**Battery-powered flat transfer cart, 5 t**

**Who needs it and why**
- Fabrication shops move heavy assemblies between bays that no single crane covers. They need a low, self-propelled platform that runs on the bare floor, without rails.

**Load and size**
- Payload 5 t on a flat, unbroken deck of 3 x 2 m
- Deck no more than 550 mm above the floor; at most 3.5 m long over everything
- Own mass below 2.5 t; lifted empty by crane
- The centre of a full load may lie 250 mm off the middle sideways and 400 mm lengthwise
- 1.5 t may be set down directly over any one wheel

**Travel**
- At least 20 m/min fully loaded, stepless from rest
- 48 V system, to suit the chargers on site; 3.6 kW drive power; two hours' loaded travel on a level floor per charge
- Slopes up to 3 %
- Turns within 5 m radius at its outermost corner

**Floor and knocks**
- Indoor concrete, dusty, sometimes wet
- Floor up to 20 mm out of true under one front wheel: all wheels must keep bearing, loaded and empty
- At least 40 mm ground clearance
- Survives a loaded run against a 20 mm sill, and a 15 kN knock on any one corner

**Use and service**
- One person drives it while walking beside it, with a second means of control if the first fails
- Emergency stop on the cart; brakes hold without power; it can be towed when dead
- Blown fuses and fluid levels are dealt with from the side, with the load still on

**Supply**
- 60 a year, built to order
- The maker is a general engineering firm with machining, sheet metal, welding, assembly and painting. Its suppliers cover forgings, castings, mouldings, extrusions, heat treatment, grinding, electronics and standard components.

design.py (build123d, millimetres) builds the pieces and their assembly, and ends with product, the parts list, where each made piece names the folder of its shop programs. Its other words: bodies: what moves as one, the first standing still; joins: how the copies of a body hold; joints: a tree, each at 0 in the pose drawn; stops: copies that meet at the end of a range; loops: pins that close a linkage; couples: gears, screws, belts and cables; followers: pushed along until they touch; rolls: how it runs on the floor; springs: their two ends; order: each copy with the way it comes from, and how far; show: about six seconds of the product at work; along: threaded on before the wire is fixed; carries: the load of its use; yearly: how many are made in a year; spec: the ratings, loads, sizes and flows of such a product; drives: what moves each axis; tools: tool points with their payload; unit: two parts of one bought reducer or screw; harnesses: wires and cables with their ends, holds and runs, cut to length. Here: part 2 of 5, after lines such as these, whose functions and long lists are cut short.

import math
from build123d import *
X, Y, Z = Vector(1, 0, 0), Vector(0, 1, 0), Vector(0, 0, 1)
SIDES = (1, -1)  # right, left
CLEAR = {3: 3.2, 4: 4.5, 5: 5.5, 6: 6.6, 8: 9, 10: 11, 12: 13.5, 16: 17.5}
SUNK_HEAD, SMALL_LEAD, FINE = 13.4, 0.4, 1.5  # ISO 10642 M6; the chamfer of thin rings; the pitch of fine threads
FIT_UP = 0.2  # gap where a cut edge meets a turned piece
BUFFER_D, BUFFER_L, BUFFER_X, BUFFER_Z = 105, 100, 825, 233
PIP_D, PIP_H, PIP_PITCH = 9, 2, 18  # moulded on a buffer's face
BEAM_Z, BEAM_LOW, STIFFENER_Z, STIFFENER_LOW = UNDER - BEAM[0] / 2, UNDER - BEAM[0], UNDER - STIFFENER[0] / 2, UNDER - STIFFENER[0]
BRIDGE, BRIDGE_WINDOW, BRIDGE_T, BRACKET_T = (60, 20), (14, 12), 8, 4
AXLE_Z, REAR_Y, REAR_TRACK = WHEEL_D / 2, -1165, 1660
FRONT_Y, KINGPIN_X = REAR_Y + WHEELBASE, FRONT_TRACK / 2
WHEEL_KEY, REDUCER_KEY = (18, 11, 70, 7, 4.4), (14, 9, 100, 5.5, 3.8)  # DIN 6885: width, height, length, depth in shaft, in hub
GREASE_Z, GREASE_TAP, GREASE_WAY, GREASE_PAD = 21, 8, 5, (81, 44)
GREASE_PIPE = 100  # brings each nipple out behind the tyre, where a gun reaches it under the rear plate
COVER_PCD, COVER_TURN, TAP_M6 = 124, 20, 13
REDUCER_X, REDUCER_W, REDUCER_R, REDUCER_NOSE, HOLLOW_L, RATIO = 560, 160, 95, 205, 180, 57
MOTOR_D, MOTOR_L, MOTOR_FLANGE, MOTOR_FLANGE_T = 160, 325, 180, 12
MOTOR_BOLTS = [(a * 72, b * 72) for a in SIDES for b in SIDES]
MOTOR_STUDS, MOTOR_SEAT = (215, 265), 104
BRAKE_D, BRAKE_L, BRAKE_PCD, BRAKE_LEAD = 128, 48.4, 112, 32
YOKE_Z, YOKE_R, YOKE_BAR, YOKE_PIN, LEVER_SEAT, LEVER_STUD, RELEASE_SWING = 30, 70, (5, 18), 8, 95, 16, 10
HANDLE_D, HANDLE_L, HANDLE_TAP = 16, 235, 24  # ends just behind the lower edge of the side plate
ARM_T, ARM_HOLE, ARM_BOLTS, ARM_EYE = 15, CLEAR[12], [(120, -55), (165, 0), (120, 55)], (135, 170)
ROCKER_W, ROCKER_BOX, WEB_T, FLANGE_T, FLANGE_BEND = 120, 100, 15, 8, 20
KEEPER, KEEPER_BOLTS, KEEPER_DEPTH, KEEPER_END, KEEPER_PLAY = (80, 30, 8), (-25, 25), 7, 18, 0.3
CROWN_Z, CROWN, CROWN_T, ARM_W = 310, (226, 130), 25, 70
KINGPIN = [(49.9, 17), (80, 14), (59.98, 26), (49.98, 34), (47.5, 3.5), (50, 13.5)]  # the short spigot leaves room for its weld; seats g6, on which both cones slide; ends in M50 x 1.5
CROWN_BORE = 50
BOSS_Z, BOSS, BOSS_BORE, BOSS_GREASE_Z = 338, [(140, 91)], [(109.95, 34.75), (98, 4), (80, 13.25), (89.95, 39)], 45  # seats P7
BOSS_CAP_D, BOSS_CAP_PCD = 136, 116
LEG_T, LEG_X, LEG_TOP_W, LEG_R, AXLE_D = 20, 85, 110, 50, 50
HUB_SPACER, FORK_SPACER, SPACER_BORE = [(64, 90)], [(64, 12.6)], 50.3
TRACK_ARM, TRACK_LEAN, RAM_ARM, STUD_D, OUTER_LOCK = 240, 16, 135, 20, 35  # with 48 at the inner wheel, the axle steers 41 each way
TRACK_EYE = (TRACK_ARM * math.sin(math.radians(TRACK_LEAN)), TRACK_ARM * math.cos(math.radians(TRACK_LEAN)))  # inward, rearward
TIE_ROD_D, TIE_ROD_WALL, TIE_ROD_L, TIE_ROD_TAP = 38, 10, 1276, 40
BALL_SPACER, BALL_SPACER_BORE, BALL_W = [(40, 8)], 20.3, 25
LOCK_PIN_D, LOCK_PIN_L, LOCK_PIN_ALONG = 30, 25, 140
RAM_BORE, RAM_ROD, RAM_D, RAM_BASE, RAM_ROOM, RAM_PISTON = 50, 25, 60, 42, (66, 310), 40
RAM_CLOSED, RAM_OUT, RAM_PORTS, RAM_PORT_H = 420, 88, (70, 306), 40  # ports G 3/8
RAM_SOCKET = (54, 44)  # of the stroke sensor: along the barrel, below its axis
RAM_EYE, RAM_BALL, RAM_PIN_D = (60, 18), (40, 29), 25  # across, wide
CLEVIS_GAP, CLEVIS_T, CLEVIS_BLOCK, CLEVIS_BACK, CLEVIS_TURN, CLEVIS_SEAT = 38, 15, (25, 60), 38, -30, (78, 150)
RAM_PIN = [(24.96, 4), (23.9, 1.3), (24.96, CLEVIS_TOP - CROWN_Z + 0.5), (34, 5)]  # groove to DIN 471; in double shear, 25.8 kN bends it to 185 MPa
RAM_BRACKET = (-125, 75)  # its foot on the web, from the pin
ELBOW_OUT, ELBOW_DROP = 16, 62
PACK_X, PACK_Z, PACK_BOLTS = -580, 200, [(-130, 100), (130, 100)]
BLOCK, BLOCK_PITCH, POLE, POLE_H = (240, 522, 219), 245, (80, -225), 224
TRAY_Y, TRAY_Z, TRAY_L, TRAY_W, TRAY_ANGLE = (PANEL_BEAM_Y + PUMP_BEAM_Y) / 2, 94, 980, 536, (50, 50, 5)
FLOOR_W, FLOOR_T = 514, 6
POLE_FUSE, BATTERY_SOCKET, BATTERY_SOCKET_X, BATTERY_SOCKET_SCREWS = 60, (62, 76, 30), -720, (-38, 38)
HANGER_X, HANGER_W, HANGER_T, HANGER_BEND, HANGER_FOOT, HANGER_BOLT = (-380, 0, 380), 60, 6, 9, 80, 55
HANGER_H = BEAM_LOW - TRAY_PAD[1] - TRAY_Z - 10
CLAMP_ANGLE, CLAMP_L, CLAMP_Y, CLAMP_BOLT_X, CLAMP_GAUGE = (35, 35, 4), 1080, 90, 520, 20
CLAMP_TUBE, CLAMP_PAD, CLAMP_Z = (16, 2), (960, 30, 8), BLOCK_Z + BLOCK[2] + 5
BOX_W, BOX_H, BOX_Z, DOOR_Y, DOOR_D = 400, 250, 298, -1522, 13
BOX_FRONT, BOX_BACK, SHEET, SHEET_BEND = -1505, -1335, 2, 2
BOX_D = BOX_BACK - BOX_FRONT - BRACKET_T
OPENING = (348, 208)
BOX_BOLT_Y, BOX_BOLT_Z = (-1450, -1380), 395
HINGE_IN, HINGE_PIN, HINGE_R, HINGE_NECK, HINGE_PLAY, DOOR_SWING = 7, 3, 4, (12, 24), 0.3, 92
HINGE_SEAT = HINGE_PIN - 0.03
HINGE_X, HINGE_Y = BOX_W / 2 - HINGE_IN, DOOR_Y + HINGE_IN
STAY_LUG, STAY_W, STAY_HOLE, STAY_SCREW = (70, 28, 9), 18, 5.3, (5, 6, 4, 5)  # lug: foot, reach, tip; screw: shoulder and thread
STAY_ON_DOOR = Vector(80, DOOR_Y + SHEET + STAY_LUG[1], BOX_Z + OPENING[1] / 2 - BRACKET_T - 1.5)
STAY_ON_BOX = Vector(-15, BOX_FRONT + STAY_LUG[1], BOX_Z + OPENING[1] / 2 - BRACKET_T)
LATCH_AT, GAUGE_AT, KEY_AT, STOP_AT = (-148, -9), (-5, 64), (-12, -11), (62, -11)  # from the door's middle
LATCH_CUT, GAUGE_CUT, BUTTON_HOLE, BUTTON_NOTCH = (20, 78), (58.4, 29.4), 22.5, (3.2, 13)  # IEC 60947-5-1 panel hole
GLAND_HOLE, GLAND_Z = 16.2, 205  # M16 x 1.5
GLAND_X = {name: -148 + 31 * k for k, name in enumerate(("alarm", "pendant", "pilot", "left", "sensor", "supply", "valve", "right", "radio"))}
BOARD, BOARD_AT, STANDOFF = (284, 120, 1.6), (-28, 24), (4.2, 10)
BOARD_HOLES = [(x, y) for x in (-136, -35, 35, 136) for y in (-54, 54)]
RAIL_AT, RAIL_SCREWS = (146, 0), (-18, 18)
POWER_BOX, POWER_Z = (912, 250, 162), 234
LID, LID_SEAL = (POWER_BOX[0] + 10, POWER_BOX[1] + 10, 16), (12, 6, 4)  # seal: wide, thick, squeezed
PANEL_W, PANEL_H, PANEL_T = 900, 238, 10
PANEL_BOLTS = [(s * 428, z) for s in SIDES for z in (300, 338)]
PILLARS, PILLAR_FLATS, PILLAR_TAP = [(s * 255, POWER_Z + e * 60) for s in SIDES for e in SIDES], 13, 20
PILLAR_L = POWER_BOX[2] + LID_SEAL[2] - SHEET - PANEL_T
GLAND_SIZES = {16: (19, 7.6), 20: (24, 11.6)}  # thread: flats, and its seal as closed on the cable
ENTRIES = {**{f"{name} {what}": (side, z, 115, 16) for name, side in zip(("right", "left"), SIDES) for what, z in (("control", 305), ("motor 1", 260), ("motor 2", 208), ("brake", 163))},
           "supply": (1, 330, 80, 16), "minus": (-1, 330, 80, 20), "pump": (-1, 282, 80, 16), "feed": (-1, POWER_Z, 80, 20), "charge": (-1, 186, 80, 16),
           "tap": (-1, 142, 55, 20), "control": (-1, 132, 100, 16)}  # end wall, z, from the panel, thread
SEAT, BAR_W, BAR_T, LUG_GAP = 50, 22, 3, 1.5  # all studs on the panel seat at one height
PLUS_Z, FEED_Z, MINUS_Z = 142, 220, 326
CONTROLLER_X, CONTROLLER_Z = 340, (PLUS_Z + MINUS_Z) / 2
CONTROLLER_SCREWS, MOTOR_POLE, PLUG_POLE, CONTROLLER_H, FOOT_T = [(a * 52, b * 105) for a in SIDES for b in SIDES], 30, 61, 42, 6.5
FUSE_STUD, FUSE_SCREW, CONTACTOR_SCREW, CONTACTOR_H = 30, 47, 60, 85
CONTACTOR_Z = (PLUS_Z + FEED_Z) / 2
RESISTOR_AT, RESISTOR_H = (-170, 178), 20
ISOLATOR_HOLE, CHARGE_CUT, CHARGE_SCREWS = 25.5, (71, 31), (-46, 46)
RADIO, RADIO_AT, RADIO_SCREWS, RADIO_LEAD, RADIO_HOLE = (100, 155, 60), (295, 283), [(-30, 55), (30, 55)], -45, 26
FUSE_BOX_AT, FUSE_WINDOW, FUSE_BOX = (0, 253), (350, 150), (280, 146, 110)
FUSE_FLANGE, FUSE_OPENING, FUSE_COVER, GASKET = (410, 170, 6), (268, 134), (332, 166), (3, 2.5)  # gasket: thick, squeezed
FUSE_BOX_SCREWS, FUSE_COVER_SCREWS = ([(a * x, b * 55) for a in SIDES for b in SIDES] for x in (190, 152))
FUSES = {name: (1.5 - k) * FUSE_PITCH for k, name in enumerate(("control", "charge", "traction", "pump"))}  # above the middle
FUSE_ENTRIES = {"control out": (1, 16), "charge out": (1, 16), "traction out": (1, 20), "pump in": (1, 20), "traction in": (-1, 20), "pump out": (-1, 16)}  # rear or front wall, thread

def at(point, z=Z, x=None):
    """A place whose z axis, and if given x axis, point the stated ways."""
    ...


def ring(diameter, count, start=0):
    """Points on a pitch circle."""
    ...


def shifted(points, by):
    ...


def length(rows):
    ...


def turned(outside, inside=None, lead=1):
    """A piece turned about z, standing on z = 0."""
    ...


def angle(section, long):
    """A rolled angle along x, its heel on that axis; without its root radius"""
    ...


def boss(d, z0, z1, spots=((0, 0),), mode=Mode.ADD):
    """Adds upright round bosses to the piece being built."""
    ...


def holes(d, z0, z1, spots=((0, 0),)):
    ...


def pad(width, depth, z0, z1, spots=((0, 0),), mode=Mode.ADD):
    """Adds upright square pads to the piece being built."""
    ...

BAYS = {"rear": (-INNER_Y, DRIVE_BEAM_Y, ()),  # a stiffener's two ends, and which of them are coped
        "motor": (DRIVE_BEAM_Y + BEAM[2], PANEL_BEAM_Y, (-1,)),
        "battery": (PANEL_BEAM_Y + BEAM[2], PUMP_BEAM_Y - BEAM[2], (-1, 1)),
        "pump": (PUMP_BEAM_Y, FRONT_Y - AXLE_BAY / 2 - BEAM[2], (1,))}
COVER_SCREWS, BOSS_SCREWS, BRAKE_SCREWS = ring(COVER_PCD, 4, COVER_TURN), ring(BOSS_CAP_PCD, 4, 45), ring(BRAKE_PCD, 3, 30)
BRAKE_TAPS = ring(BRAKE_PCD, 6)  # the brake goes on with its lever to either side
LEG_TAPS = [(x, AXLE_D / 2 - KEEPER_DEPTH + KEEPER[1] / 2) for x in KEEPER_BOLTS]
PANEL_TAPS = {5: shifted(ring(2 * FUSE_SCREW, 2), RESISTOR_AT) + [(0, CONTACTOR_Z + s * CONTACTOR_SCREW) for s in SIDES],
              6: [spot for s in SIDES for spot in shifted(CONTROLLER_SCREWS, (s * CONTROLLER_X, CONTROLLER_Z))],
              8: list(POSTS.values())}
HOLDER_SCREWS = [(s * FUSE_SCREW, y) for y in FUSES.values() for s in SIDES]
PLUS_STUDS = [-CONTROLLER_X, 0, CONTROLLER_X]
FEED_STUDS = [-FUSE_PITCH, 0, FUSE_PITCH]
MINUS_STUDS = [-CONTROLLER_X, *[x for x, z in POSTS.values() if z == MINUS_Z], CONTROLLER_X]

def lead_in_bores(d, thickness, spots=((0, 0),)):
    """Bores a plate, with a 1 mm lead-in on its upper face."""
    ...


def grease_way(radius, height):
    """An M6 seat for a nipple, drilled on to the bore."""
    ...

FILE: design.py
def make_keeper():
    with BuildPart() as keeper:
        with BuildSketch():
            RectangleRounded(*KEEPER[:2], 4)
        extrude(amount=KEEPER[2])
        holes(CLEAR[10], 0, KEEPER[2], [(x, 0) for x in KEEPER_BOLTS])
    return keeper.part


def make_kingpin_boss():
    with BuildPart() as head:
        add(turned(BOSS, BOSS_BORE))
        holes(6, length(BOSS) - TAP_M6, length(BOSS), BOSS_SCREWS)
        grease_way(BOSS[0][0] / 2, BOSS_GREASE_Z)
    return head.part


def make_kingpin_cap():
    with BuildPart() as cap:
        boss(BOSS_CAP_D, 0, BRACKET_T)
        holes(CLEAR[6], 0, BRACKET_T, BOSS_SCREWS)
    return cap.part


def make_kingpin():
    return turned(KINGPIN)


def track_eye(side):
    return -side * TRACK_EYE[0], -TRACK_EYE[1]


def crown(side):
    """With its track arm and, on the right fork, the arm that is the lower cheek of the cylinder's clevis."""
    eye = track_eye(side)
    with BuildPart() as plate:
        with BuildSketch() as outline:
            Rectangle(*CROWN)
            SlotCenterPoint((eye[0] / 2, eye[1] / 2), eye, ARM_W)
            if side > 0:
                tip = RAM_ARM + ARM_W / 2
                Polygon((-ARM_W / 2, 0), (CLEVIS_SEAT[0], 0), CLEVIS_SEAT, (ARM_W / 3, tip), (-ARM_W / 2, tip), align=None)
                fillet(outline.vertices().group_by(Axis.Y)[-1], ARM_W / 2)
                fillet([v for v in outline.vertices() if abs(v.Y - CLEVIS_SEAT[1]) < 0.01], 20)
            fillet([v for v in outline.vertices() if abs(abs(v.Y) - CROWN[1] / 2) < 0.01], 15)
        extrude(amount=CROWN_T)
        lead_in_bores(CROWN_BORE, CROWN_T)
        lead_in_bores(STUD_D, CROWN_T, [eye])
        if side > 0:
            lead_in_bores(RAM_PIN_D, CROWN_T, [(0, RAM_ARM)])
    return plate.part


def make_right_crown():
    return crown(1)


def make_left_crown():
    return crown(-1)


def make_fork_leg():
    top = CROWN_Z - AXLE_Z
    with BuildPart() as leg:
        with BuildSketch():
            Polygon((-LEG_R, 0), (LEG_R, 0), (LEG_TOP_W / 2, top), (-LEG_TOP_W / 2, top), align=None)
            Circle(LEG_R)
        extrude(amount=LEG_T)
        lead_in_bores(AXLE_D, LEG_T)  # both legs are bored in line after welding
        holes(10, 0, LEG_T, LEG_TAPS)
    return leg.part


def make_hub_spacer():
    return turned(HUB_SPACER, [(SPACER_BORE, length(HUB_SPACER))])


def make_fork_spacer():
    return turned(FORK_SPACER, [(SPACER_BORE, length(FORK_SPACER))])


def make_ball_spacer():
    return turned(BALL_SPACER, [(BALL_SPACER_BORE, length(BALL_SPACER))], SMALL_LEAD)


def make_steering_stop():
    with BuildPart() as pin:
        boss(LOCK_PIN_D, 0, LOCK_PIN_L)
    return pin.part


def make_cylinder_bracket():
    reach, nose = RAM_ARM - ROCKER_BOX / 2, ARM_W / 2
    back, tip = -CLEVIS_SEAT[0], CLEVIS_BLOCK[1] / 2 + 8
    with BuildPart() as bracket:
        with BuildSketch() as outline:
            Polygon((RAM_BRACKET[0], -reach), (RAM_BRACKET[1], -reach), (nose, -tip), (nose, tip), (back, tip), align=None)
            fillet([v for v in outline.vertices() if v.Y > -reach + 1], 20)
        extrude(amount=CROWN_T)
        lead_in_bores(RAM_PIN_D, CROWN_T)
    return bracket.part


def make_clevis_block():
    with BuildPart() as block:
        pad(*CLEVIS_BLOCK, 0, CLEVIS_GAP)
    return block.part


def make_clevis_cheek():
    with BuildPart() as cheek:
        with BuildSketch():
            Circle(CLEVIS_BLOCK[1] / 2)
            Rectangle(CLEVIS_BACK + CLEVIS_BLOCK[0] - 10, CLEVIS_BLOCK[1], align=(Align.MIN, Align.CENTER))  # leaves a land on the block for the weld
        extrude(amount=CLEVIS_T)
        lead_in_bores(RAM_PIN_D, CLEVIS_T)  # reamed in line with the lower cheek after welding
    return cheek.part


def make_cylinder_pin():
    return turned(RAM_PIN)


def make_tie_rod():
    with BuildPart() as rod:
        boss(TIE_ROD_D, -TIE_ROD_L / 2, TIE_ROD_L / 2)
        holes(TIE_ROD_D - 2 * TIE_ROD_WALL, -TIE_ROD_L / 2, TIE_ROD_L / 2)
        holes(20, TIE_ROD_L / 2 - TIE_ROD_TAP, TIE_ROD_L / 2)  # M20 x 1.5, right hand
        holes(20, -TIE_ROD_L / 2, TIE_ROD_TAP - TIE_ROD_L / 2)  # M20 x 1.5, left hand
    return rod.part


# ---------------------------------------------------------------- battery tray, power box and fuse box

def make_tray_rail():
    return angle(TRAY_ANGLE, TRAY_L)


def make_tray_floor():
    with BuildPart() as floor:
        pad(TRAY_L, FLOOR_W, 0, FLOOR_T)
        holes(CLEAR[10], 0, FLOOR_T, [(k * BLOCK_PITCH, 0) for k in (-1, 0, 1)])  # drains between the blocks
    return floor.part


def make_tray_end():
    with BuildPart() as bar:
        add(angle(TRAY_ANGLE, TRAY_W))
        holes(CLEAR[10], 0, TRAY_ANGLE[2], [(s * CLAMP_Y, CLAMP_BOLT_X - TRAY_L / 2) for s in SIDES])
    return bar.part


def make_clamp_bar():
    with BuildPart() as bar:
        add(angle(CLAMP_ANGLE, CLAMP_L))
        holes(CLEAR[10], 0, CLAMP_ANGLE[2], [(s * CLAMP_BOLT_X, CLAMP_GAUGE) for s in SIDES])
    return bar.part


def make_clamp_spacer():
    with BuildPart() as tube:
        with BuildSketch():
            Circle(CLAMP_TUBE[0] / 2)
            Circle(CLAMP_TUBE[0] / 2 - CLAMP_TUBE[1], mode=Mode.SUBTRACT)
        extrude(amount=CLAMP_Z - TRAY_Z - TRAY_ANGLE[1])
    return tube.part


def make_tray_hanger():
    with BuildPart() as hanger:
        add(angle((HANGER_FOOT, HANGER_H, HANGER_T), HANGER_W))
        heel, root = hanger.edges().filter_by(Axis.X).sort_by(SortBy.DISTANCE)[:2]
        fillet(root, HANGER_BEND)
        fillet(heel, HANGER_BEND + HANGER_T)
        holes(CLEAR[12], 0, HANGER_T, [(0, HANGER_BOLT)])
    return hanger.part


def make_power_panel():
    with BuildPart() as panel:
        with BuildSketch():
            with Locations((0, POWER_Z)):
                RectangleRounded(PANEL_W, PANEL_H, 6)
        extrude(amount=PANEL_T)
        holes(CLEAR[8], 0, PANEL_T, PANEL_BOLTS)
        for size, spots in PANEL_TAPS.items():
            holes(size, 0, PANEL_T, spots)
        with Locations(*[at((x, z, 0), -Z) for x, z in PILLARS]):
            CounterSinkHole(CLEAR[6] / 2, SUNK_HEAD / 2, counter_sink_angle=90)
    return panel.part


def entry(name):
    """Where a gland sits on an end wall of the power box."""
    side, z, deep, _ = ENTRIES[name]
    return at((side * POWER_BOX[0] / 2, z - POWER_Z, SHEET + PANEL_T + deep), side * X)


def make_power_box():
    with BuildPart() as box:
        add(folded_pan(*POWER_BOX))
        holes(CLEAR[8], 0, SHEET, shifted(PANEL_BOLTS, (0, -POWER_Z)))
        for name, (*_, size) in ENTRIES.items():
            with Locations(entry(name)):
                holes(size + FIT_UP, -SHEET, 0)
    return box.part


def make_power_lid():
    with BuildPart() as lid:
        add(folded_pan(*LID))
        holes(CLEAR[6], 0, SHEET, shifted(PILLARS, (0, -POWER_Z)))
    return lid.part


def make_lid_pillar():
    with BuildPart() as pillar:
        add(hexagon(PILLAR_FLATS, PILLAR_L))
        holes(6, 0, PILLAR_TAP)
        holes(6, PILLAR_L - PILLAR_TAP, PILLAR_L)
    return pillar.part


def fuse_entry(name):
    """Where a gland sits on an end wall of the fuse box, in line with its fuse's lug."""
    side = FUSE_ENTRIES[name][0]
    return at((side * FUSE_BOX[0] / 2, FUSES[name.split()[0]], SHEET + SEAT + 2 * BAR_T), side * X)


def make_fuse_box():
    with BuildPart() as box:
        add(folded_pan(*FUSE_BOX))
        holes(CLEAR[5], 0, SHEET, HOLDER_SCREWS)
        for name, (_, size) in FUSE_ENTRIES.items():
            with Locations(fuse_entry(name)):
                holes(size + FIT_UP, -SHEET, 0)
    return box.part


def make_fuse_box_flange():
    with BuildPart() as flange:
        with BuildSketch():
            RectangleRounded(*FUSE_FLANGE[:2], 12)
            RectangleRounded(*FUSE_OPENING, 5, mode=Mode.SUBTRACT)
        extrude(amount=FUSE_FLANGE[2])
        holes(CLEAR[6], 0, FUSE_FLANGE[2], FUSE_BOX_SCREWS)
        holes(6, 0, FUSE_FLANGE[2], FUSE_COVER_SCREWS)
    return flange.part


def cover_plate(thickness):
    with BuildPart() as plate:
        with BuildSketch():
            RectangleRounded(*FUSE_COVER, 12)
        extrude(amount=thickness)
        holes(CLEAR[6], 0, thickness, FUSE_COVER_SCREWS)
    return plate.part


def make_fuse_box_cover():
    return cover_plate(BRACKET_T)


def make_cover_gasket():
    with BuildPart() as gasket:
        add(cover_plate(GASKET[0]))
        with BuildSketch():
            RectangleRounded(*FUSE_OPENING, 5)
        extrude(amount=GASKET[0], mode=Mode.SUBTRACT)
    return gasket.part


def busbar(studs):
    with BuildPart() as bar:
        with BuildSketch():
            RectangleRounded(2 * max(studs) + BAR_W + 4, BAR_W, 4)
        extrude(amount=BAR_T)
        holes(CLEAR[8], 0, BAR_T, [(x, 0) for x in studs])
    return bar.part


def make_plus_busbar():
    return busbar(PLUS_STUDS)


def make_minus_busbar():
    return busbar(MINUS_STUDS)


def make_feed_busbar():
    return busbar(FEED_STUDS)


# ---------------------------------------------------------------- control box

def folded_pan(width, height, depth):
    """A pan with its outside on z = 0 and four sides folded up, corner to corner."""
    bend = SHEET + SHEET_BEND
    with BuildPart() as pan:
        for plane, across, along in ((Plane.XZ, width, height), (Plane.YZ, height, width)):
            with BuildSketch(plane):
                RectangleRounded(across, 2 * depth, bend, align=(Align.CENTER, Align.MIN))
                with Locations((0, SHEET)):
                    RectangleRounded(across - 2 * SHEET, 2 * depth, SHEET_BEND, align=(Align.CENTER, Align.MIN), mode=Mode.SUBTRACT)
                Rectangle(across, depth, align=(Align.CENTER, Align.MIN), mode=Mode.INTERSECT)
            extrude(amount=along / 2 - bend, both=True)
            with BuildSketch(plane):
                with Locations(*[(s * (across - SHEET) / 2, bend) for s in SIDES]):
                    Rectangle(SHEET, depth - bend, align=(Align.CENTER, Align.MIN))
            extrude(amount=along / 2 - SHEET - FIT_UP, both=True)
    return pan.part


BOX_BACK_HOLES = {GLAND_HOLE: [(x, GLAND_Z - BOX_Z) for x in GLAND_X.values()], STANDOFF[0]: shifted(BOARD_HOLES, BOARD_AT), CLEAR[4]: [(RAIL_AT[0] + x, RAIL_AT[1]) for x in RAIL_SCREWS]}


def make_box():
    with BuildPart() as box:
        add(folded_pan(BOX_W, BOX_H, BOX_D))
        for d, spots in BOX_BACK_HOLES.items():
            holes(d, 0, SHEET, spots)
        with Locations(*[at((0, BOX_BOLT_Z - BOX_Z, BOX_BACK - y), X) for y in BOX_BOLT_Y]):
            holes(CLEAR[8], -BOX_W / 2, BOX_W / 2)
    return box.part


def make_box_front():
    with BuildPart() as front:
        with BuildSketch():
            RectangleRounded(BOX_W, BOX_H, SHEET)
            RectangleRounded(*OPENING, 5, mode=Mode.SUBTRACT)
        extrude(amount=BRACKET_T)
    return front.part


def make_hinge_lug():
    with BuildPart() as lug:
        with BuildSketch():
            foot = BOX_FRONT - HINGE_Y
            Polygon((0, -HINGE_R), (0, HINGE_R), (-HINGE_NECK[0], HINGE_R), (-HINGE_NECK[0], foot), (-HINGE_NECK[1], foot), (-HINGE_NECK[1], -HINGE_R), align=None)
            Circle(HINGE_R)
        extrude(amount=BRACKET_T)
        holes(HINGE_SEAT, 0, BRACKET_T)
    return lug.part


def stay_span(swing):
    """From the stay's pivot on the door to its screw on the box, in plan."""
    span = STAY_ON_BOX - STAY_ON_DOOR.rotate(Axis.Z, swing) - Vector(HINGE_X, HINGE_Y) + Vector(HINGE_X, HINGE_Y).rotate(Axis.Z, swing)
    return Vector(span.X, span.Y)


def make_door_stay():
    shut, opened = round(stay_span(0).length - 3), round(stay_span(DOOR_SWING).length - (STAY_HOLE - STAY_SCREW[0]) / 2, 1)
    with BuildPart() as stay:
        with BuildSketch():
            SlotCenterPoint((opened / 2, 0), (opened, 0), STAY_W)
            SlotCenterPoint(((shut + opened) / 2, 0), (opened, 0), STAY_HOLE, mode=Mode.SUBTRACT)
            Circle(STAY_HOLE / 2, mode=Mode.SUBTRACT)
        extrude(amount=BRACKET_T)
    return stay.part


def make_stay_lug():
    foot, reach, tip = STAY_LUG
    with BuildPart() as lug:
        with BuildSketch() as outline:
            Polygon((-foot / 2, -reach), (foot / 2, -reach), (tip, tip), (-tip, tip), align=None)
            fillet(outline.vertices().group_by(Axis.Y)[-1], tip)
        extrude(amount=BRACKET_T)
        holes(STAY_SCREW[2], 0, BRACKET_T)
    return lug.part


def door_cutouts():
    """The door's openings, seen from inside the box."""
    with BuildSketch() as cuts:
        with Locations((-LATCH_AT[0], LATCH_AT[1])):
            SlotOverall(LATCH_CUT[1], LATCH_CUT[0], rotation=90)
        with Locations((-GAUGE_AT[0], GAUGE_AT[1])):
            Rectangle(*GAUGE_CUT)
        with Locations((-STOP_AT[0], STOP_AT[1]), (-KEY_AT[0], KEY_AT[1])):
            Circle(BUTTON_HOLE / 2)
            Rectangle(*BUTTON_NOTCH, align=(Align.CENTER, Align.MIN))
    return cuts.sketch


def make_door():
    cuts = door_cutouts()
    with BuildPart() as door:
        add(folded_pan(BOX_W, BOX_H, DOOR_D))
        extrude(cuts, amount=SHEET, mode=Mode.SUBTRACT)
        with Locations(at((-HINGE_X, 0, HINGE_IN), Y)):
            holes(HINGE_PIN + HINGE_PLAY, -BOX_H / 2, BOX_H / 2)
    return door.part


def make_relay_board():
    with BuildPart() as board:
        with BuildSketch():
            Rectangle(*BOARD[:2])
        extrude(amount=BOARD[2])
        holes(CLEAR[3], 0, BOARD[2], BOARD_HOLES)
    return board.part


# ---------------------------------------------------------------- standard parts

HEXAGON = {4: (7, 2.8, 3.2), 5: (8, 3.5, 4.7), 8: (13, 5.3, 6.8), 10: (16, 6.4, 8.4), 12: (18, 7.5, 10.8), 16: (24, 10, 14.8), 20: (30, 12.5, 18)}  # flats, head, nut
SOCKET = {5: (8.5, 4), 6: (10, 5), 10: (16, 8), 16: (24, 14)}  # head, key
PAN = {3: (5.6, 2.4), 4: (8, 3.1), 6: (10.5, 3.3)}  # head, height
SHOULDER_HEAD = {5: (9, 4, 2.5), 16: (24, 10, 8)}  # head, height, key
WASHER = {8: (8.4, 16, 1.6), 10: (10.5, 20, 2), 12: (13, 24, 2.5), 16: (17, 30, 3), 24: (25, 44, 4)}
LOCK_WASHER = (17, 25.4, 3.4)


def hexagon(flats, height):
    with BuildPart() as prism:
        with BuildSketch():
            RegularPolygon(flats / 2, 6, major_radius=False)
        extrude(amount=height)
    return prism.part


def make_hex_bolt(d, long):
    with BuildPart() as bolt:
        add(hexagon(*HEXAGON[d][:2]))
        boss(d, -long, 0)
    return bolt.part


def make_cap_screw(d, long):
    head, key = SOCKET[d]
    with BuildPart() as screw:
        boss(head, 0, d)
        boss(d, -long, 0)
        with Locations((0, 0, d / 2)):
            add(hexagon(key, d), mode=Mode.SUBTRACT)
    return screw.part


def make_pan_screw(d, long):
    head, height = PAN[d]
    with BuildPart() as screw:
        boss(head, 0, height)
        chamfer(screw.edges().group_by(Axis.Z)[-1], height / 2)
        boss(d, -long, 0)
        with Locations((0, 0, height / 2)):
            add(hexagon(2 * d / 3, height), mode=Mode.SUBTRACT)
    return screw.part


def make_sunk_screw(d, long):
    with BuildPart() as screw:
        Cone(d / 2, SUNK_HEAD / 2, (SUNK_HEAD - d) / 2, align=(Align.CENTER, Align.CENTER, Align.MAX))
        boss(d, -long, -1)
        with Locations((0, 0, -2.5)):
            add(hexagon(4, 3), mode=Mode.SUBTRACT)
    return screw.part


def make_nut(d, flats=None, height=None, collar=0):
    flats, height = flats or HEXAGON[d][0], height or HEXAGON[d][2]
    with BuildPart() as nut:
        add(hexagon(flats, height))
        if collar:
            boss(0.9 * flats, height, height + collar)
        holes(d, 0, height + collar)
    return nut.part


def make_terminal_nut():
    with BuildPart() as nut:
        boss(WASHER[8][1], 0, WASHER[8][2])  # its spring washer, pressed flat
        add(hexagon(HEXAGON[8][0], WASHER[8][2] + HEXAGON[8][2]))
        holes(8, 0, WASHER[8][2] + HEXAGON[8][2])
    return nut.part


def make_terminal_cap():
    with BuildPart() as cap:
        boss(19, 0, 16)
        fillet(cap.edges().group_by(Axis.Z)[-1], 2)
        holes(WASHER[8][1] - 0.6, 0, 14)
    return cap.part


def make_shoulder_screw(size):
    d, long, thread_d, thread_l = size
    head, height, key = SHOULDER_HEAD[d]
    with BuildPart() as screw:
        boss(thread_d, -thread_l, 0)
        boss(d, 0, long)
        boss(head, long, long + height)
        with Locations((0, 0, long + height / 2)):
            add(hexagon(key, height), mode=Mode.SUBTRACT)
    return screw.part


def make_clamp_pad():
    with BuildPart() as strip:
        pad(*CLAMP_PAD[:2], -CLAMP_PAD[2], 0, [(0, CLAMP_ANGLE[0] / 2)])
    return strip.part


def make_ring(bore, outside, height):
    with BuildPart() as washer:
        boss(outside, 0, height)
        if bore:
            holes(bore, 0, height)
    return washer.part


def make_key(size):
    with BuildPart() as key:
        with BuildSketch():
            SlotOverall(size[2], size[0])
        extrude(amount=size[1])
    return key.part


def make_circlip():
    with BuildPart() as clip:
        boss(28.7, 0, 1.2, [(0, 0.6)])
        pad(12.2, 6, 0, 1.2, [(0, -13)])
        holes(RAM_PIN[1][0], 0, 1.2)
        pad(4.2, 20, 0, 1.2, [(0, -10)], Mode.SUBTRACT)
        holes(2, 0, 1.2, [(s * 4.1, -13.8) for s in SIDES])
    return clip.part


def spun(*corners):
    with BuildPart() as piece:
        with BuildSketch(Plane.XZ):
            Polygon(*corners, align=None)
        revolve(axis=Axis.Z)
    return piece.part


def make_outer_ring(bore, outside, width):
    r, land = outside / 2, outside / 2 - 0.16 * (outside - bore)
    return spun((land, 0), (r - 1.5, 0), (r, 1.5), (r, width - 1.5), (r - 1.5, width), (land, width), (land, 5), (land + 2, 7), (land + 2, width - 7), (land, width - 5))


def make_inner_ring(bore, outside, width):
    r, rib, land = bore / 2, bore / 2 + 0.14 * (outside - bore), outside / 2 - 0.16 * (outside - bore) - 0.03
    half = [(r, 1.5), (r + 1.5, 0), (rib, 0), (rib, 2), (land - 3, 2), (land + 2, 7)]
    return spun(*half, *[(x, width - z) for x, z in reversed(half)])


def raceway(size, z):
    """The radius of a taper bearing's cup at height z."""
    return size[1] / 2 - 0.19 * (size[1] - size[0]) + z * math.tan(math.radians(15))


def make_taper_cup(size):
    r, width = size[1] / 2, size[4]
    return spun((raceway(size, 0), 0), (r - 1.5, 0), (r, 1.5), (r, width), (raceway(size, width), width))


def make_taper_cone(size):
    r, top, low, high = size[0] / 2, size[2], size[2] - size[3], size[4]
    rib = r + 0.22 * (size[1] - size[0])
    return spun((r, low), (raceway(size, low) - 0.02, low), (raceway(size, high) - 0.02, high), (rib, high + 1), (rib, top), (r + 1.5, top), (r, top - 1.5))


def make_lip_seal(shaft, outside, width):
    r, rim = shaft / 2, outside / 2
    return spun((r + 2, 0), (rim - 0.8, 0), (rim, 0.8), (rim, width), (rim - 2.5, width), (rim - 2.5, 2.8), (r + 3.5, 2.8), (r + 3.5, width - 0.5), (r + 2.3, width - 0.5), (r, 0.72 * width), (r + 2, 2.8))


def make_kingpin_nut():
    with BuildPart() as nut:
        boss(68, 0, 14)
        chamfer(nut.edges().group_by(Axis.Z)[0], 3)
        holes(KINGPIN[-1][0], 0, 14)
        with PolarLocations(34, 4):
            pad(5, 6, 0, 14, mode=Mode.SUBTRACT)
    return nut.part


def make_grease_nipple():
    with BuildPart() as nipple:
        add(spun((0, -5.5), (3, -5.5), (3, 3), (2.4, 4.4), (2.4, 5.8), (3.25, 6.8), (3.25, 7.9), (1.6, 10.5), (0, 10.5)))
        add(hexagon(7, 3))
    return nipple.part


def make_grease_pipe():
    with BuildPart() as pipe:
        add(hexagon(10, GREASE_PIPE))
        boss(6, -5.5, 0)
        holes(2.5, -5.5, GREASE_PIPE)
        holes(6, GREASE_PIPE - GREASE_TAP, GREASE_PIPE)
    return pipe.part


def make_grommet(bore, hole, panel, lip):
    r, rim = hole / 2, hole / 2 + 4
    return spun((bore / 2 + 1, -lip), (rim, -lip), (rim, 0), (r, 0), (r, panel), (rim, panel), (rim, panel + lip), (bore / 2 + 1, panel + lip), (bore / 2, panel + lip - 1), (bore / 2, 1 - lip))


def make_gland(size):
    flats, seal = GLAND_SIZES[size]
    with BuildPart() as gland:
        boss(flats, 7, 25)
        chamfer(gland.edges().group_by(Axis.Z)[-1], 3)
        boss(size, -8, 7)
        add(hexagon(flats, 3.5))
        with Locations((0, 0, 6)):
            add(hexagon(flats + 0.2, 11))
        holes(size - 6, -8, 4)
        holes(seal, 4, 25)
    return gland.part


def make_tie_mount():
    with BuildPart() as mount:
        pad(20, 20, 0, 1.5)
        pad(9, 7, 1.5, 5)
        pad(5, 7, 1.5, 3.5, mode=Mode.SUBTRACT)
    return mount.part


def make_buffer():
    with BuildPart() as buffer:
        with BuildSketch(Plane.XZ) as section:
            Polygon((0, 0), (BUFFER_D / 2, 0), (BUFFER_D / 2 - 2, BUFFER_L - PIP_H), (0, BUFFER_L - PIP_H), align=None)
            fillet(section.vertices().group_by(Axis.Y)[-1].sort_by(Axis.X)[-1], 8)
            with Locations((BUFFER_D / 2 + 1, 0.3 * BUFFER_L), (BUFFER_D / 2, 0.62 * BUFFER_L)):
                Circle(6, mode=Mode.SUBTRACT)
        revolve(axis=Axis.Z)
        boss(PIP_D, BUFFER_L - PIP_H, BUFFER_L, [(0, 0), *ring(2 * PIP_PITCH, 6), *ring(4 * PIP_PITCH, 12)])
        holes(70, 0, 4)  # its steel base is moulded in
    return buffer.part


def make_buffer_stud():
    with BuildPart() as stud:
        boss(70, 0, 4)
        boss(16, -35, 0)
    return stud.part


def make_rod_end():
    """The ball's bore runs along z, the shank along x."""
    with BuildPart() as eye:
        boss(50, -9, 9)
        with Locations(at((0, 0, 0), X)):
            boss(20, 20, 78)
        Sphere(17.5, mode=Mode.SUBTRACT)
    return eye.part


def make_rod_end_ball():
    with BuildPart() as ball:
        Sphere(17.47)
        pad(40, 40, -BALL_W / 2, BALL_W / 2, mode=Mode.INTERSECT)
        holes(STUD_D + 0.02, -BALL_W, BALL_W)
    return ball.part


# ---------------------------------------------------------------- bought drives and hydraulics

def make_reducer_case():
    """The output runs along z, the motor lies toward +x."""
    with BuildPart() as case:
        boss(2 * REDUCER_R, -REDUCER_W / 2, REDUCER_W / 2)
        pad(REDUCER_NOSE - 15, 2 * REDUCER_R, -REDUCER_W / 2, REDUCER_W / 2, [((REDUCER_NOSE - 15) / 2, 0)])
        chamfer(case.edges().group_by(Axis.Z)[0] + case.edges().group_by(Axis.Z)[-1], 4)
        boss(100, -REDUCER_W / 2 - 4, REDUCER_W / 2 + 4)
        holes(2 * REDUCER_R - 20, -56, 56)
        pad(150, 2 * REDUCER_R - 20, -56, 56, [(75, 0)], Mode.SUBTRACT)
        holes(70.06, -HOLLOW_L / 2, HOLLOW_L / 2)
        holes(12, REDUCER_W / 2 - 20, REDUCER_W / 2, ARM_BOLTS)
        with Locations(at((REDUCER_NOSE, 0, 0), X, Y)):
            pad(MOTOR_FLANGE, MOTOR_FLANGE, -18, 0)
            holes(10, -18, 0, MOTOR_BOLTS)
            holes(130.05, -4, 0)  # IEC 130 spigot
            holes(45.06, -60, 0)
            holes(62.1, -35.05, -19.95)
    return case.part


def make_reducer_output():
    with BuildPart() as shaft:
        add(spun((0, -HOLLOW_L / 2), (35, -HOLLOW_L / 2), (35, -55.95), (45, -55.95), (45, -45), (80, -45), (80, -21), (55, -15), (45, -15), (45, 55.95), (35, 55.95), (35, HOLLOW_L / 2), (0, HOLLOW_L / 2)))
        holes(50, -HOLLOW_L / 2, HOLLOW_L / 2)
        Box(25 + REDUCER_KEY[4], REDUCER_KEY[0], HOLLOW_L, align=(Align.MIN, Align.CENTER, Align.CENTER), mode=Mode.SUBTRACT)
    return shaft.part


def make_reducer_input():
    """Along the motor's axis, from the flange face at z = 0 inward."""
    with BuildPart() as pinion:
        add(spun((0, -150), (14, -150), (20, -125), (20, -56), (22.5, -56), (22.5, -35), (31, -35), (31, -20), (22.5, -20), (22.5, -6), (0, -6)))
        holes(24.02, -52, 0)
        pad(8, 6.6, -52, 0, [(0, 12)], Mode.SUBTRACT)
    return pinion.part


def make_motor_stator():
    """The flange face lies on z = 0 and the terminals stand toward +y."""
    with BuildPart() as motor:
        boss(MOTOR_D, 0, MOTOR_L)
        chamfer(motor.edges().group_by(Axis.Z)[-1], 8)
        boss(MOTOR_D + 6, MOTOR_L - 85, MOTOR_L - 25)  # band over the brushes
        with BuildSketch():
            RectangleRounded(MOTOR_FLANGE, MOTOR_FLANGE, 14)
        extrude(amount=MOTOR_FLANGE_T)
        boss(130, -3.5, 0)
        pad(56, 30, MOTOR_STUDS[0] - 22, MOTOR_STUDS[1] + 22, [(0, MOTOR_SEAT - 23)])
        with Locations(*[at((0, MOTOR_SEAT, z), Y) for z in MOTOR_STUDS]):
            terminal(0, 8)
        holes(104, 25, MOTOR_L - 25)
        holes(25.06, -4, MOTOR_L)
        holes(CLEAR[10], 0, MOTOR_FLANGE_T, MOTOR_BOLTS)
        holes(6, MOTOR_L - 16, MOTOR_L, BRAKE_TAPS)
    return motor.part


def terminal(seat, collar, spots=((0, 0),)):
    """Adds M8 studs on insulating collars."""
    boss(20, seat - collar, seat, spots)
    boss(8, seat, seat + 15, spots)


def make_motor_rotor():
    with BuildPart() as rotor:
        boss(24, -50, 0)
        boss(25, 0, MOTOR_L)
        boss(20, MOTOR_L, MOTOR_L + 24)
        boss(40, 25.05, MOTOR_L - 25.05)
        boss(102, 50, 225)  # armature
        boss(66, 235, 285)  # commutator
        pad(8, 7, -45, -8, [(0, 11.5)])  # its two keys come fitted
        pad(6, 6, MOTOR_L + 2, MOTOR_L + 20, [(0, 9.5)])
    return rotor.part


def make_brake_body():
    with BuildPart() as brake:
        boss(BRAKE_D, 16.2, BRAKE_L)
        boss(BRAKE_D - 1, 9.05, 16)  # armature plate
        boss(10, 0, 17, BRAKE_SCREWS)
        with Locations(at((0, 0, YOKE_Z), X)):  # the hand release swings on these pins
            boss(2 * YOKE_PIN, 0.1 - YOKE_R, YOKE_R - 0.1)
            boss(YOKE_PIN, -YOKE_R - YOKE_BAR[0], YOKE_R + YOKE_BAR[0])
        holes(35, 0, BRAKE_L)
        holes(6.4, 0, BRAKE_L, BRAKE_SCREWS)
    return brake.part


def make_brake_lever():
    """A yoke round the brake, with its stud toward +y; it locks over centre when released."""
    thick, wide = YOKE_BAR
    with BuildPart() as lever:
        with BuildSketch(Plane.XY.offset(YOKE_Z)):
            SlotCenterToCenter(wide, 2 * (YOKE_R + thick), rotation=90)
            SlotCenterToCenter(wide, 2 * YOKE_R, rotation=90, mode=Mode.SUBTRACT)
            with Locations((0, -wide / 2)):
                Rectangle(3 * YOKE_R, 2 * YOKE_R, align=(Align.CENTER, Align.MAX), mode=Mode.SUBTRACT)
        extrude(amount=wide / 2, both=True)
        with Locations(at((0, 0, YOKE_Z), Y)):
            boss(HANDLE_D, YOKE_R + wide / 2 + 1, LEVER_SEAT)
            boss(10, LEVER_SEAT, LEVER_SEAT + LEVER_STUD)
        with Locations(at((0, 0, YOKE_Z), X)):
            holes(YOKE_PIN + 0.05, -2 * YOKE_R, 2 * YOKE_R)
    return lever.part


def make_brake_disc():
    with BuildPart() as disc:
        boss(100, 0.03, 9.03)
        boss(34, 0.03, 20)
        holes(20, 0, 20)
        pad(6, 5.6, 0, 20, [(0, 10)], Mode.SUBTRACT)
    return disc.part

def ram_eye(x, way):
    across, wide = RAM_EYE
    boss(across, -wide / 2, wide / 2, [(x, 0)])
    pad(RAM_BASE + 1, 32, -wide / 2, wide / 2, [(x + way * (RAM_BASE + 1) / 2, 0)])
    with Locations((x, 0, 0)):
        Sphere(RAM_BALL[0] / 2 + 0.03, mode=Mode.SUBTRACT)


def make_cylinder_ball():
    with BuildPart() as ball:
        Sphere(RAM_BALL[0] / 2)
        pad(RAM_EYE[0], RAM_EYE[0], -RAM_BALL[1] / 2, RAM_BALL[1] / 2, mode=Mode.INTERSECT)
        holes(RAM_PIN_D, -RAM_BALL[1], RAM_BALL[1])
    return ball.part


def make_cylinder_barrel():
    """The rear pin stands on the z axis, the rod points to +x and the ports to +y; the stroke sensor inside is left undrawn."""
    with BuildPart() as barrel:
        ram_eye(0, 1)
        with Locations(at((0, 0, 0), X)):
            boss(RAM_D, RAM_BASE, RAM_CLOSED - RAM_BASE - 3)
        with Locations(*[at((x, 0, 0), Y) for x in RAM_PORTS]):
            boss(25, 0, RAM_PORT_H)
            holes(16.7, RAM_PORT_H - 12, RAM_PORT_H)
            holes(6, 0, RAM_PORT_H)
        boss(16, -RAM_SOCKET[1], 0, [(RAM_SOCKET[0], 0)])
        with Locations(at((0, 0, 0), X)):
            holes(RAM_BORE, *RAM_ROOM)
            holes(RAM_ROD + 0.06, RAM_ROOM[0], RAM_CLOSED)
    return barrel.part


def make_cylinder_rod():
    with BuildPart() as rod:
        ram_eye(RAM_CLOSED, -1)
        with Locations(at((0, 0, 0), X)):
            boss(RAM_BORE - 0.06, RAM_ROOM[0], RAM_ROOM[0] + RAM_PISTON)
            boss(RAM_ROD, RAM_ROOM[0], RAM_CLOSED - RAM_EYE[0] / 2 + 2)
    return rod.part


def make_hose_elbow():
    """Screws into a port along -z; the hose's swivel nut and ferrule point to +x."""
    with BuildPart() as elbow:
        boss(16.7, -10, 0)
        add(hexagon(22, 5))
        pad(18, 18, 5, ELBOW_OUT + 9)
        with Locations(at((0, 0, ELBOW_OUT), X)):
            boss(13, 0, 30)
            boss(17, 30, ELBOW_DROP)
            with Locations((0, 0, 15)):
                add(hexagon(19, 14))
            holes(6, 0, ELBOW_DROP)
        holes(6, -10, ELBOW_OUT + 2)
    return elbow.part


PACK_AXIS, PACK_PORTS, PACK_PORT_Y, PACK_STUDS, PACK_SEAT, VALVE_Z, VALVE_END = 80, (-20, 20), 200, [(210, 18), (210, -18)], 156, 92, 105
PACK_HALF, PACK_TOP, PACK_FLANGE_T, VALVE_TOP = 55, 66, 8, 118
PACK_FACES = [at((s * PACK_HALF, PACK_AXIS, 0), s * X, Z) for s in SIDES]  # the motor's, the tank's
PACK_SCREWS = [(a * 56, b * 56) for a in SIDES for b in SIDES]
VALVE_SCREWS = [(a * 20.25, PACK_AXIS + b * 15.5) for a in SIDES for b in SIDES]  # ISO 4401-03


def pack_flange():
    with BuildPart() as flange:
        with BuildSketch():
            RectangleRounded(2 * PACK_TOP, 2 * PACK_TOP, 10)
        extrude(amount=PACK_FLANGE_T)
        holes(CLEAR[6], 0, PACK_FLANGE_T, PACK_SCREWS)
    return flange.part


def make_pump_block():
    """Foot, gear pump and valve block; the foot lies on y = 0 and the hoses leave toward +y."""
    with BuildPart() as block:
        pad(300, 8, -60, 120, [(0, 4)])
        pad(2 * PACK_HALF, 142, -PACK_TOP, PACK_TOP, [(0, 79)])
        holes(5, PACK_TOP - 12, PACK_TOP, VALVE_SCREWS)
        with Locations(*PACK_FACES):
            holes(6, -16, 0, PACK_SCREWS)
        with Locations(*[at((x, 150, 0), Y) for x in PACK_PORTS]):
            add(hexagon(19, 18))
            boss(17, 18, PACK_PORT_Y - 150)
        with Locations(*[at((x, 0, z), Y) for x, z in PACK_BOLTS]):
            holes(CLEAR[8], 0, 8)
    return block.part


def make_pump_motor():
    with BuildPart() as motor:
        with Locations(PACK_FACES[0]):
            add(pack_flange())
            boss(114, 0, 200)
        chamfer(motor.edges().group_by(Axis.X)[-1], 8)
        pad(90, 34, -32, 32, [(180, PACK_SEAT - 25)])  # start relay
        with Locations(*[at((x, PACK_SEAT, z), Y) for x, z in PACK_STUDS]):
            terminal(0, 8)
    return motor.part


def make_oil_tank():
    with BuildPart() as tank:
        with Locations(PACK_FACES[1]):
            add(pack_flange())
            boss(130, 0, 260)
        fillet(tank.edges().group_by(Axis.X)[0], 15)
        boss(34, 55, 88, [(-250, PACK_AXIS)])  # filler and breather
        with Locations(PACK_FACES[1]):
            holes(124, 0, 245)
    return tank.part


def make_steering_valve():
    with BuildPart() as valve:
        pad(70, 48, PACK_TOP, VALVE_TOP, [(0, PACK_AXIS)])
        with Locations(at((0, PACK_AXIS, VALVE_Z), X)):
            boss(42, -VALVE_END, VALVE_END)  # the two coils
        holes(CLEAR[5], PACK_TOP, VALVE_TOP, VALVE_SCREWS)
    return valve.part


# ---------------------------------------------------------------- bought electrics

def make_battery():
    with BuildPart() as block:
        with BuildSketch():
            RectangleRounded(*BLOCK[:2], 8)
        extrude(amount=BLOCK[2])
        pad(90, 24, BLOCK[2] - 55, BLOCK[2] - 25, [(0, s * BLOCK[1] / 2) for s in SIDES], Mode.SUBTRACT)  # grips
        terminal(POLE_H, POLE_H - BLOCK[2], [(s * POLE[0], POLE[1]) for s in SIDES])
    return block.part


def make_controller():
    with BuildPart() as unit:
        pad(84, 216, FOOT_T, CONTROLLER_H)
        chamfer(unit.edges().group_by(Axis.Z)[-1], 4)
        pad(120, 230, 0, FOOT_T)
        terminal(SEAT, SEAT - CONTROLLER_H, [(0, s * z) for s in SIDES for z in (MOTOR_POLE, MINUS_Z - CONTROLLER_Z)])
        holes(CLEAR[6], 0, FOOT_T, CONTROLLER_SCREWS)
    return unit.part


def make_fuse():
    with BuildPart() as holder:
        pad(2 * FUSE_SCREW + 14, 30, 0, FOOT_T)
        pad(2 * FUSE_STUD + 22, 30, FOOT_T, SEAT - 8)
        terminal(SEAT, 8, [(s * FUSE_STUD, 0) for s in SIDES])
        pad(30, 20, SEAT - 8, SEAT + 4)  # the link's body
        holes(CLEAR[5], 0, FOOT_T, [(s * FUSE_SCREW, 0) for s in SIDES])
    return holder.part


def make_pole_fuse():
    """Its tongue lies on a battery's pole at the origin, and its own stud stands toward +y."""
    with BuildPart() as fuse:
        pad(20, POLE_FUSE, 0, LUG_GAP, [(0, POLE_FUSE / 2 - 10)])
        pad(26, POLE_FUSE, BLOCK[2] - POLE_H, 0, [(0, POLE_FUSE / 2 + 13)])
        pad(26, POLE_FUSE / 2, 0, 14, [(0, POLE_FUSE / 2)])
        boss(8, 0, 15, [(0, POLE_FUSE)])
        holes(WASHER[8][0], 0, LUG_GAP)
    return fuse.part


def make_battery_socket():
    """Its mouth faces +y."""
    with BuildPart() as socket:
        pad(*BATTERY_SOCKET[:2], 0, BATTERY_SOCKET[2])
        chamfer(socket.edges().group_by(Axis.Z)[-1].filter_by(Axis.Y), 2)
        pad(2 * BATTERY_SOCKET_SCREWS[1] + 16, 24, 0, FOOT_T)
        holes(CLEAR[6], 0, FOOT_T, [(x, 0) for x in BATTERY_SOCKET_SCREWS])
    return socket.part


def make_precharge_resistor():
    with BuildPart() as resistor:
        pad(2 * FUSE_SCREW + 14, 30, 0, FOOT_T)
        pad(2 * FUSE_SCREW - 16, 30, FOOT_T, RESISTOR_H)
        holes(CLEAR[5], 0, FOOT_T, [(s * FUSE_SCREW, 0) for s in SIDES])
    return resistor.part


def make_lid_seal():
    with BuildPart() as seal:
        with BuildSketch():
            Rectangle(POWER_BOX[0] + 2, POWER_BOX[1] + 2)
            Rectangle(POWER_BOX[0] + 2 - 2 * LID_SEAL[0], POWER_BOX[1] + 2 - 2 * LID_SEAL[0], mode=Mode.SUBTRACT)
        extrude(amount=LID_SEAL[1])
    return seal.part


def make_contactor():
    with BuildPart() as unit:
        pad(48, 46, FOOT_T, CONTACTOR_H)
        chamfer(unit.edges().group_by(Axis.Z)[-1], 4)
        pad(48, 2 * CONTACTOR_SCREW + 14, 0, FOOT_T)
        pad(40, 104, FOOT_T, SEAT - 8)
        terminal(SEAT, 8, [(0, s * (FEED_Z - CONTACTOR_Z)) for s in SIDES])
        holes(CLEAR[5], 0, FOOT_T, [(0, s * CONTACTOR_SCREW) for s in SIDES])
    return unit.part


def make_terminal_post():
    with BuildPart() as post:
        add(hexagon(26, SEAT - 8))
        boss(8, 0.5 - PANEL_T, 0)
        terminal(SEAT, 8)
    return post.part


ISOLATOR_POLE, ISOLATOR_SEAT, CHARGE_DEEP, NECK_DEEP = 17, 50, 45, 15


def make_isolator():
    """Like all panel parts, it has the panel's front on z = 0 and faces +z."""
    with BuildPart() as switch:
        boss(62, 8 - ISOLATOR_SEAT, -BRACKET_T)
        boss(25, -BRACKET_T, 14)
        holes(14.1, -6, 14)
        holes(18, -6, -1.9)
        with Locations(at((0, 0, 0), -Z, X)):
            terminal(ISOLATOR_SEAT, 8, [(s * ISOLATOR_POLE, 0) for s in SIDES])
    return switch.part


def make_isolator_knob():
    with BuildPart() as knob:
        boss(17.9, -5.95, -1.95)
        boss(14, -2, 15)
        boss(24, 14.1, 22)
        pad(9, 22, 22, 42)
    return knob.part


def make_charge_socket():
    with BuildPart() as socket:
        pad(106, 42, 0, 4)
        pad(CHARGE_CUT[0] - 1, CHARGE_CUT[1] - 1, -CHARGE_DEEP, 22)
        holes(16, -10, 22, [(s * 18, 0) for s in SIDES])
        holes(5, -10, 22, [(0, s * 6) for s in SIDES])  # pilot contacts
        holes(CLEAR[4], 0, 4, [(x, 0) for x in CHARGE_SCREWS])
    return socket.part


def make_pendant_socket():
    with BuildPart() as socket:
        add(hexagon(19, 4))
        boss(16, -NECK_DEEP, 0)
        boss(15, 4, 14)
        holes(12, 5, 14)  # M12 x 1, A-coded
    return socket.part


def make_bridging_plug():
    with BuildPart() as plug:
        boss(15, 14, 44)
        chamfer(plug.edges().group_by(Axis.Z)[-1], 2)
        boss(12, 6, 14)
    return plug.part


def make_receiver():
    with BuildPart() as radio:
        pad(*RADIO[:2], 0, RADIO[2])
        fillet(radio.edges().filter_by(Axis.Z), 8)
        pad(RADIO[0] - 24, RADIO[1] - 30, RADIO[2] - 1, RADIO[2], mode=Mode.SUBTRACT)  # label field
        boss(19, -NECK_DEEP, 0, [(0, RADIO_LEAD)])
        with Locations(at((30, -RADIO[1] / 2, 30), -Y)):
            boss(10, -1, 60)  # aerial
        holes(5, 0, 12, RADIO_SCREWS)
    return radio.part


def make_alarm():
    with BuildPart() as alarm:
        boss(62, 22, 62)
        fillet(alarm.edges().group_by(Axis.Z)[-1], 14)
        boss(70, 0, 22)
        boss(20, -NECK_DEEP, 0)
    return alarm.part


def make_din_rail():  # TS 35 x 7.5
    with BuildPart() as rail:
        pad(54, 27, 0, 7.5)
        pad(54, 35, 6.5, 7.5)
        pad(54, 25, 1, 7.5, mode=Mode.SUBTRACT)
        holes(CLEAR[4], 0, 1, [(x, 0) for x in RAIL_SCREWS])
    return rail.part


CONVERTER = (32, 125, 102)


def make_converter():
    with BuildPart() as unit:
        pad(*CONVERTER[:2], 10, 10 + CONVERTER[2])
        pad(CONVERTER[0], 50, 4, 10)
        pad(CONVERTER[0], 34, 4, 7.5, mode=Mode.SUBTRACT)
        pad(CONVERTER[0], 35, 6.5, 7.5, mode=Mode.SUBTRACT)  # its clip hooks behind the rail's lips
    return unit.part


def make_door_seal():
    height = BOX_FRONT - DOOR_Y - SHEET + 2
    with BuildPart() as seal:
        with BuildSketch():
            RectangleRounded(OPENING[0] + 22, OPENING[1] + 22, 14)
            RectangleRounded(OPENING[0] + 6, OPENING[1] + 6, 6, mode=Mode.SUBTRACT)
        extrude(amount=height)
    return seal.part


GAUGE_DEEP, CONTACT_DEEP, CONTACT_END = 22, 39, 19
CAM_DEEP = BOX_FRONT + BRACKET_T - DOOR_Y


def make_gauge():
    with BuildPart() as gauge:
        pad(62, 34, 0, 3)
        chamfer(gauge.edges().group_by(Axis.Z)[-1], 1)
        pad(44, 20, 2.5, 3, mode=Mode.SUBTRACT)  # display window
        pad(GAUGE_CUT[0] - 0.4, GAUGE_CUT[1] - 0.4, -GAUGE_DEEP, 0)
    return gauge.part


def make_panel_clip(opening):
    with BuildPart() as clip:
        pad(opening[0] + 7, opening[1] + 7, -SHEET - 6, -SHEET)
        pad(opening[0] - 0.4, opening[1] - 0.4, -SHEET - 6, -SHEET, mode=Mode.SUBTRACT)
    return clip.part


def make_switch_collar():
    with BuildPart() as collar:
        boss(30, 0, 11)
        chamfer(collar.edges().group_by(Axis.Z)[-1], 1.5)
        boss(22, -8, 0)
        boss(20, -13, -8)
        boss(20.8, -13, -10)  # the contact block's carrier snaps behind this rim
        pad(3, 2.4, -1.2, 0, [(0, 11.5)])  # lug in the panel's notch
        holes(18.1, 3, 11)
    return collar.part


def make_contact_block():
    with BuildPart() as block:
        pad(30, 30, -19, -13)
        boss(23, -13, -8)
        holes(20.8, -13, -10)
        holes(20, -10, -8)
        pad(2, 30, -13, -8, mode=Mode.SUBTRACT)
        pad(30, 2, -13, -8, mode=Mode.SUBTRACT)
        pad(10, 2 * CONTACT_END, -CONTACT_DEEP - 8, -19)
        pad(4.5, 12, -CONTACT_DEEP - 2, -CONTACT_DEEP + 2, [(0, s * CONTACT_END) for s in SIDES], Mode.SUBTRACT)
    return block.part


def make_stop_head():
    with BuildPart() as head:
        boss(40, 18, 33)
        fillet(head.edges().group_by(Axis.Z)[-1], 6)
        boss(18, 8, 18)
    return head.part


def make_key_lock():
    with BuildPart() as lock:
        boss(18, 3.05, 12)
        pad(2, 8, 12, 20)
        with BuildSketch(Plane.YZ):
            with Locations((0, 28)):
                RectangleRounded(22, 20, 7)
            with Locations((0, 33)):
                Circle(2.5, mode=Mode.SUBTRACT)
        extrude(amount=1, both=True)
    return lock.part


LATCH_BARREL = (0, -22)


def make_latch_housing():
    with BuildPart() as latch:
        with BuildSketch():
            SlotOverall(92, 28, rotation=90)
        extrude(amount=4)
        chamfer(latch.edges().group_by(Axis.Z)[-1], 1.5)
        with BuildSketch(Plane.XY.offset(4)):  # the gap round its flush handle
            with Locations((0, 14)):
                SlotOverall(50, 18, rotation=90)
                SlotOverall(48, 16, rotation=90, mode=Mode.SUBTRACT)
        extrude(amount=-2, mode=Mode.SUBTRACT)
        with BuildSketch():
            SlotOverall(LATCH_CUT[1] - 0.4, LATCH_CUT[0] - 0.4, rotation=90)
        extrude(amount=0.05 - CAM_DEEP)
        holes(10.1, -CAM_DEEP, 4, [LATCH_BARREL])
        holes(16.2, 1, 4, [LATCH_BARREL])
    return latch.part


def make_latch_barrel():
    with BuildPart() as barrel:
        boss(16, 1.02, 5)
        boss(10, -CAM_DEEP, 1.02)
        pad(7, 7, -CAM_DEEP - 4, -CAM_DEEP)
        pad(1.6, 9, 2, 5, mode=Mode.SUBTRACT)
    return barrel.part


def make_latch_cam():
    with BuildPart() as cam:
        with BuildSketch(Plane.XY.offset(-CAM_DEEP)):
            SlotCenterPoint((-15, 0), (0, 0), 16)
            Rectangle(7, 7, mode=Mode.SUBTRACT)
        extrude(amount=-4)
        chamfer(cam.faces().sort_by(Axis.Z)[-1].outer_wire().edges(), 2.5)  # the ramp that draws the door onto its seal
    return cam.part


# ---------------------------------------------------------------- places

FLIP = Rot(180, 0, 0)


def up(z):
    return Pos(0, 0, z)


def on(place, spots, z=0):
    return [place * Pos(x, y, z) for x, y in spots]


def facing_rear(y, x=0, z=0):
    return at((x, y, z), -Y, X)


def lengthwise(side, x, thickness, y=0, z=0):
    """An upright plate along the cart whose inner face is x from the middle."""
    return at((x if side > 0 else -x - thickness, y, z), X, Y)


def rear_axle(side, x):
    return at((side * x, REAR_Y, AXLE_Z), side * X, Y)


def front_axle(side, out=0):
    return at((side * (KINGPIN_X + out), FRONT_Y, AXLE_Z), side * X, Z)


def kingpin(side, z):
    return at((side * KINGPIN_X, FRONT_Y, z), Z, -Y)


def in_bay(bay, x, side=1):
    return at((x, sum(BAYS[bay][:2]) / 2, STIFFENER_Z), side * X, side * Y)
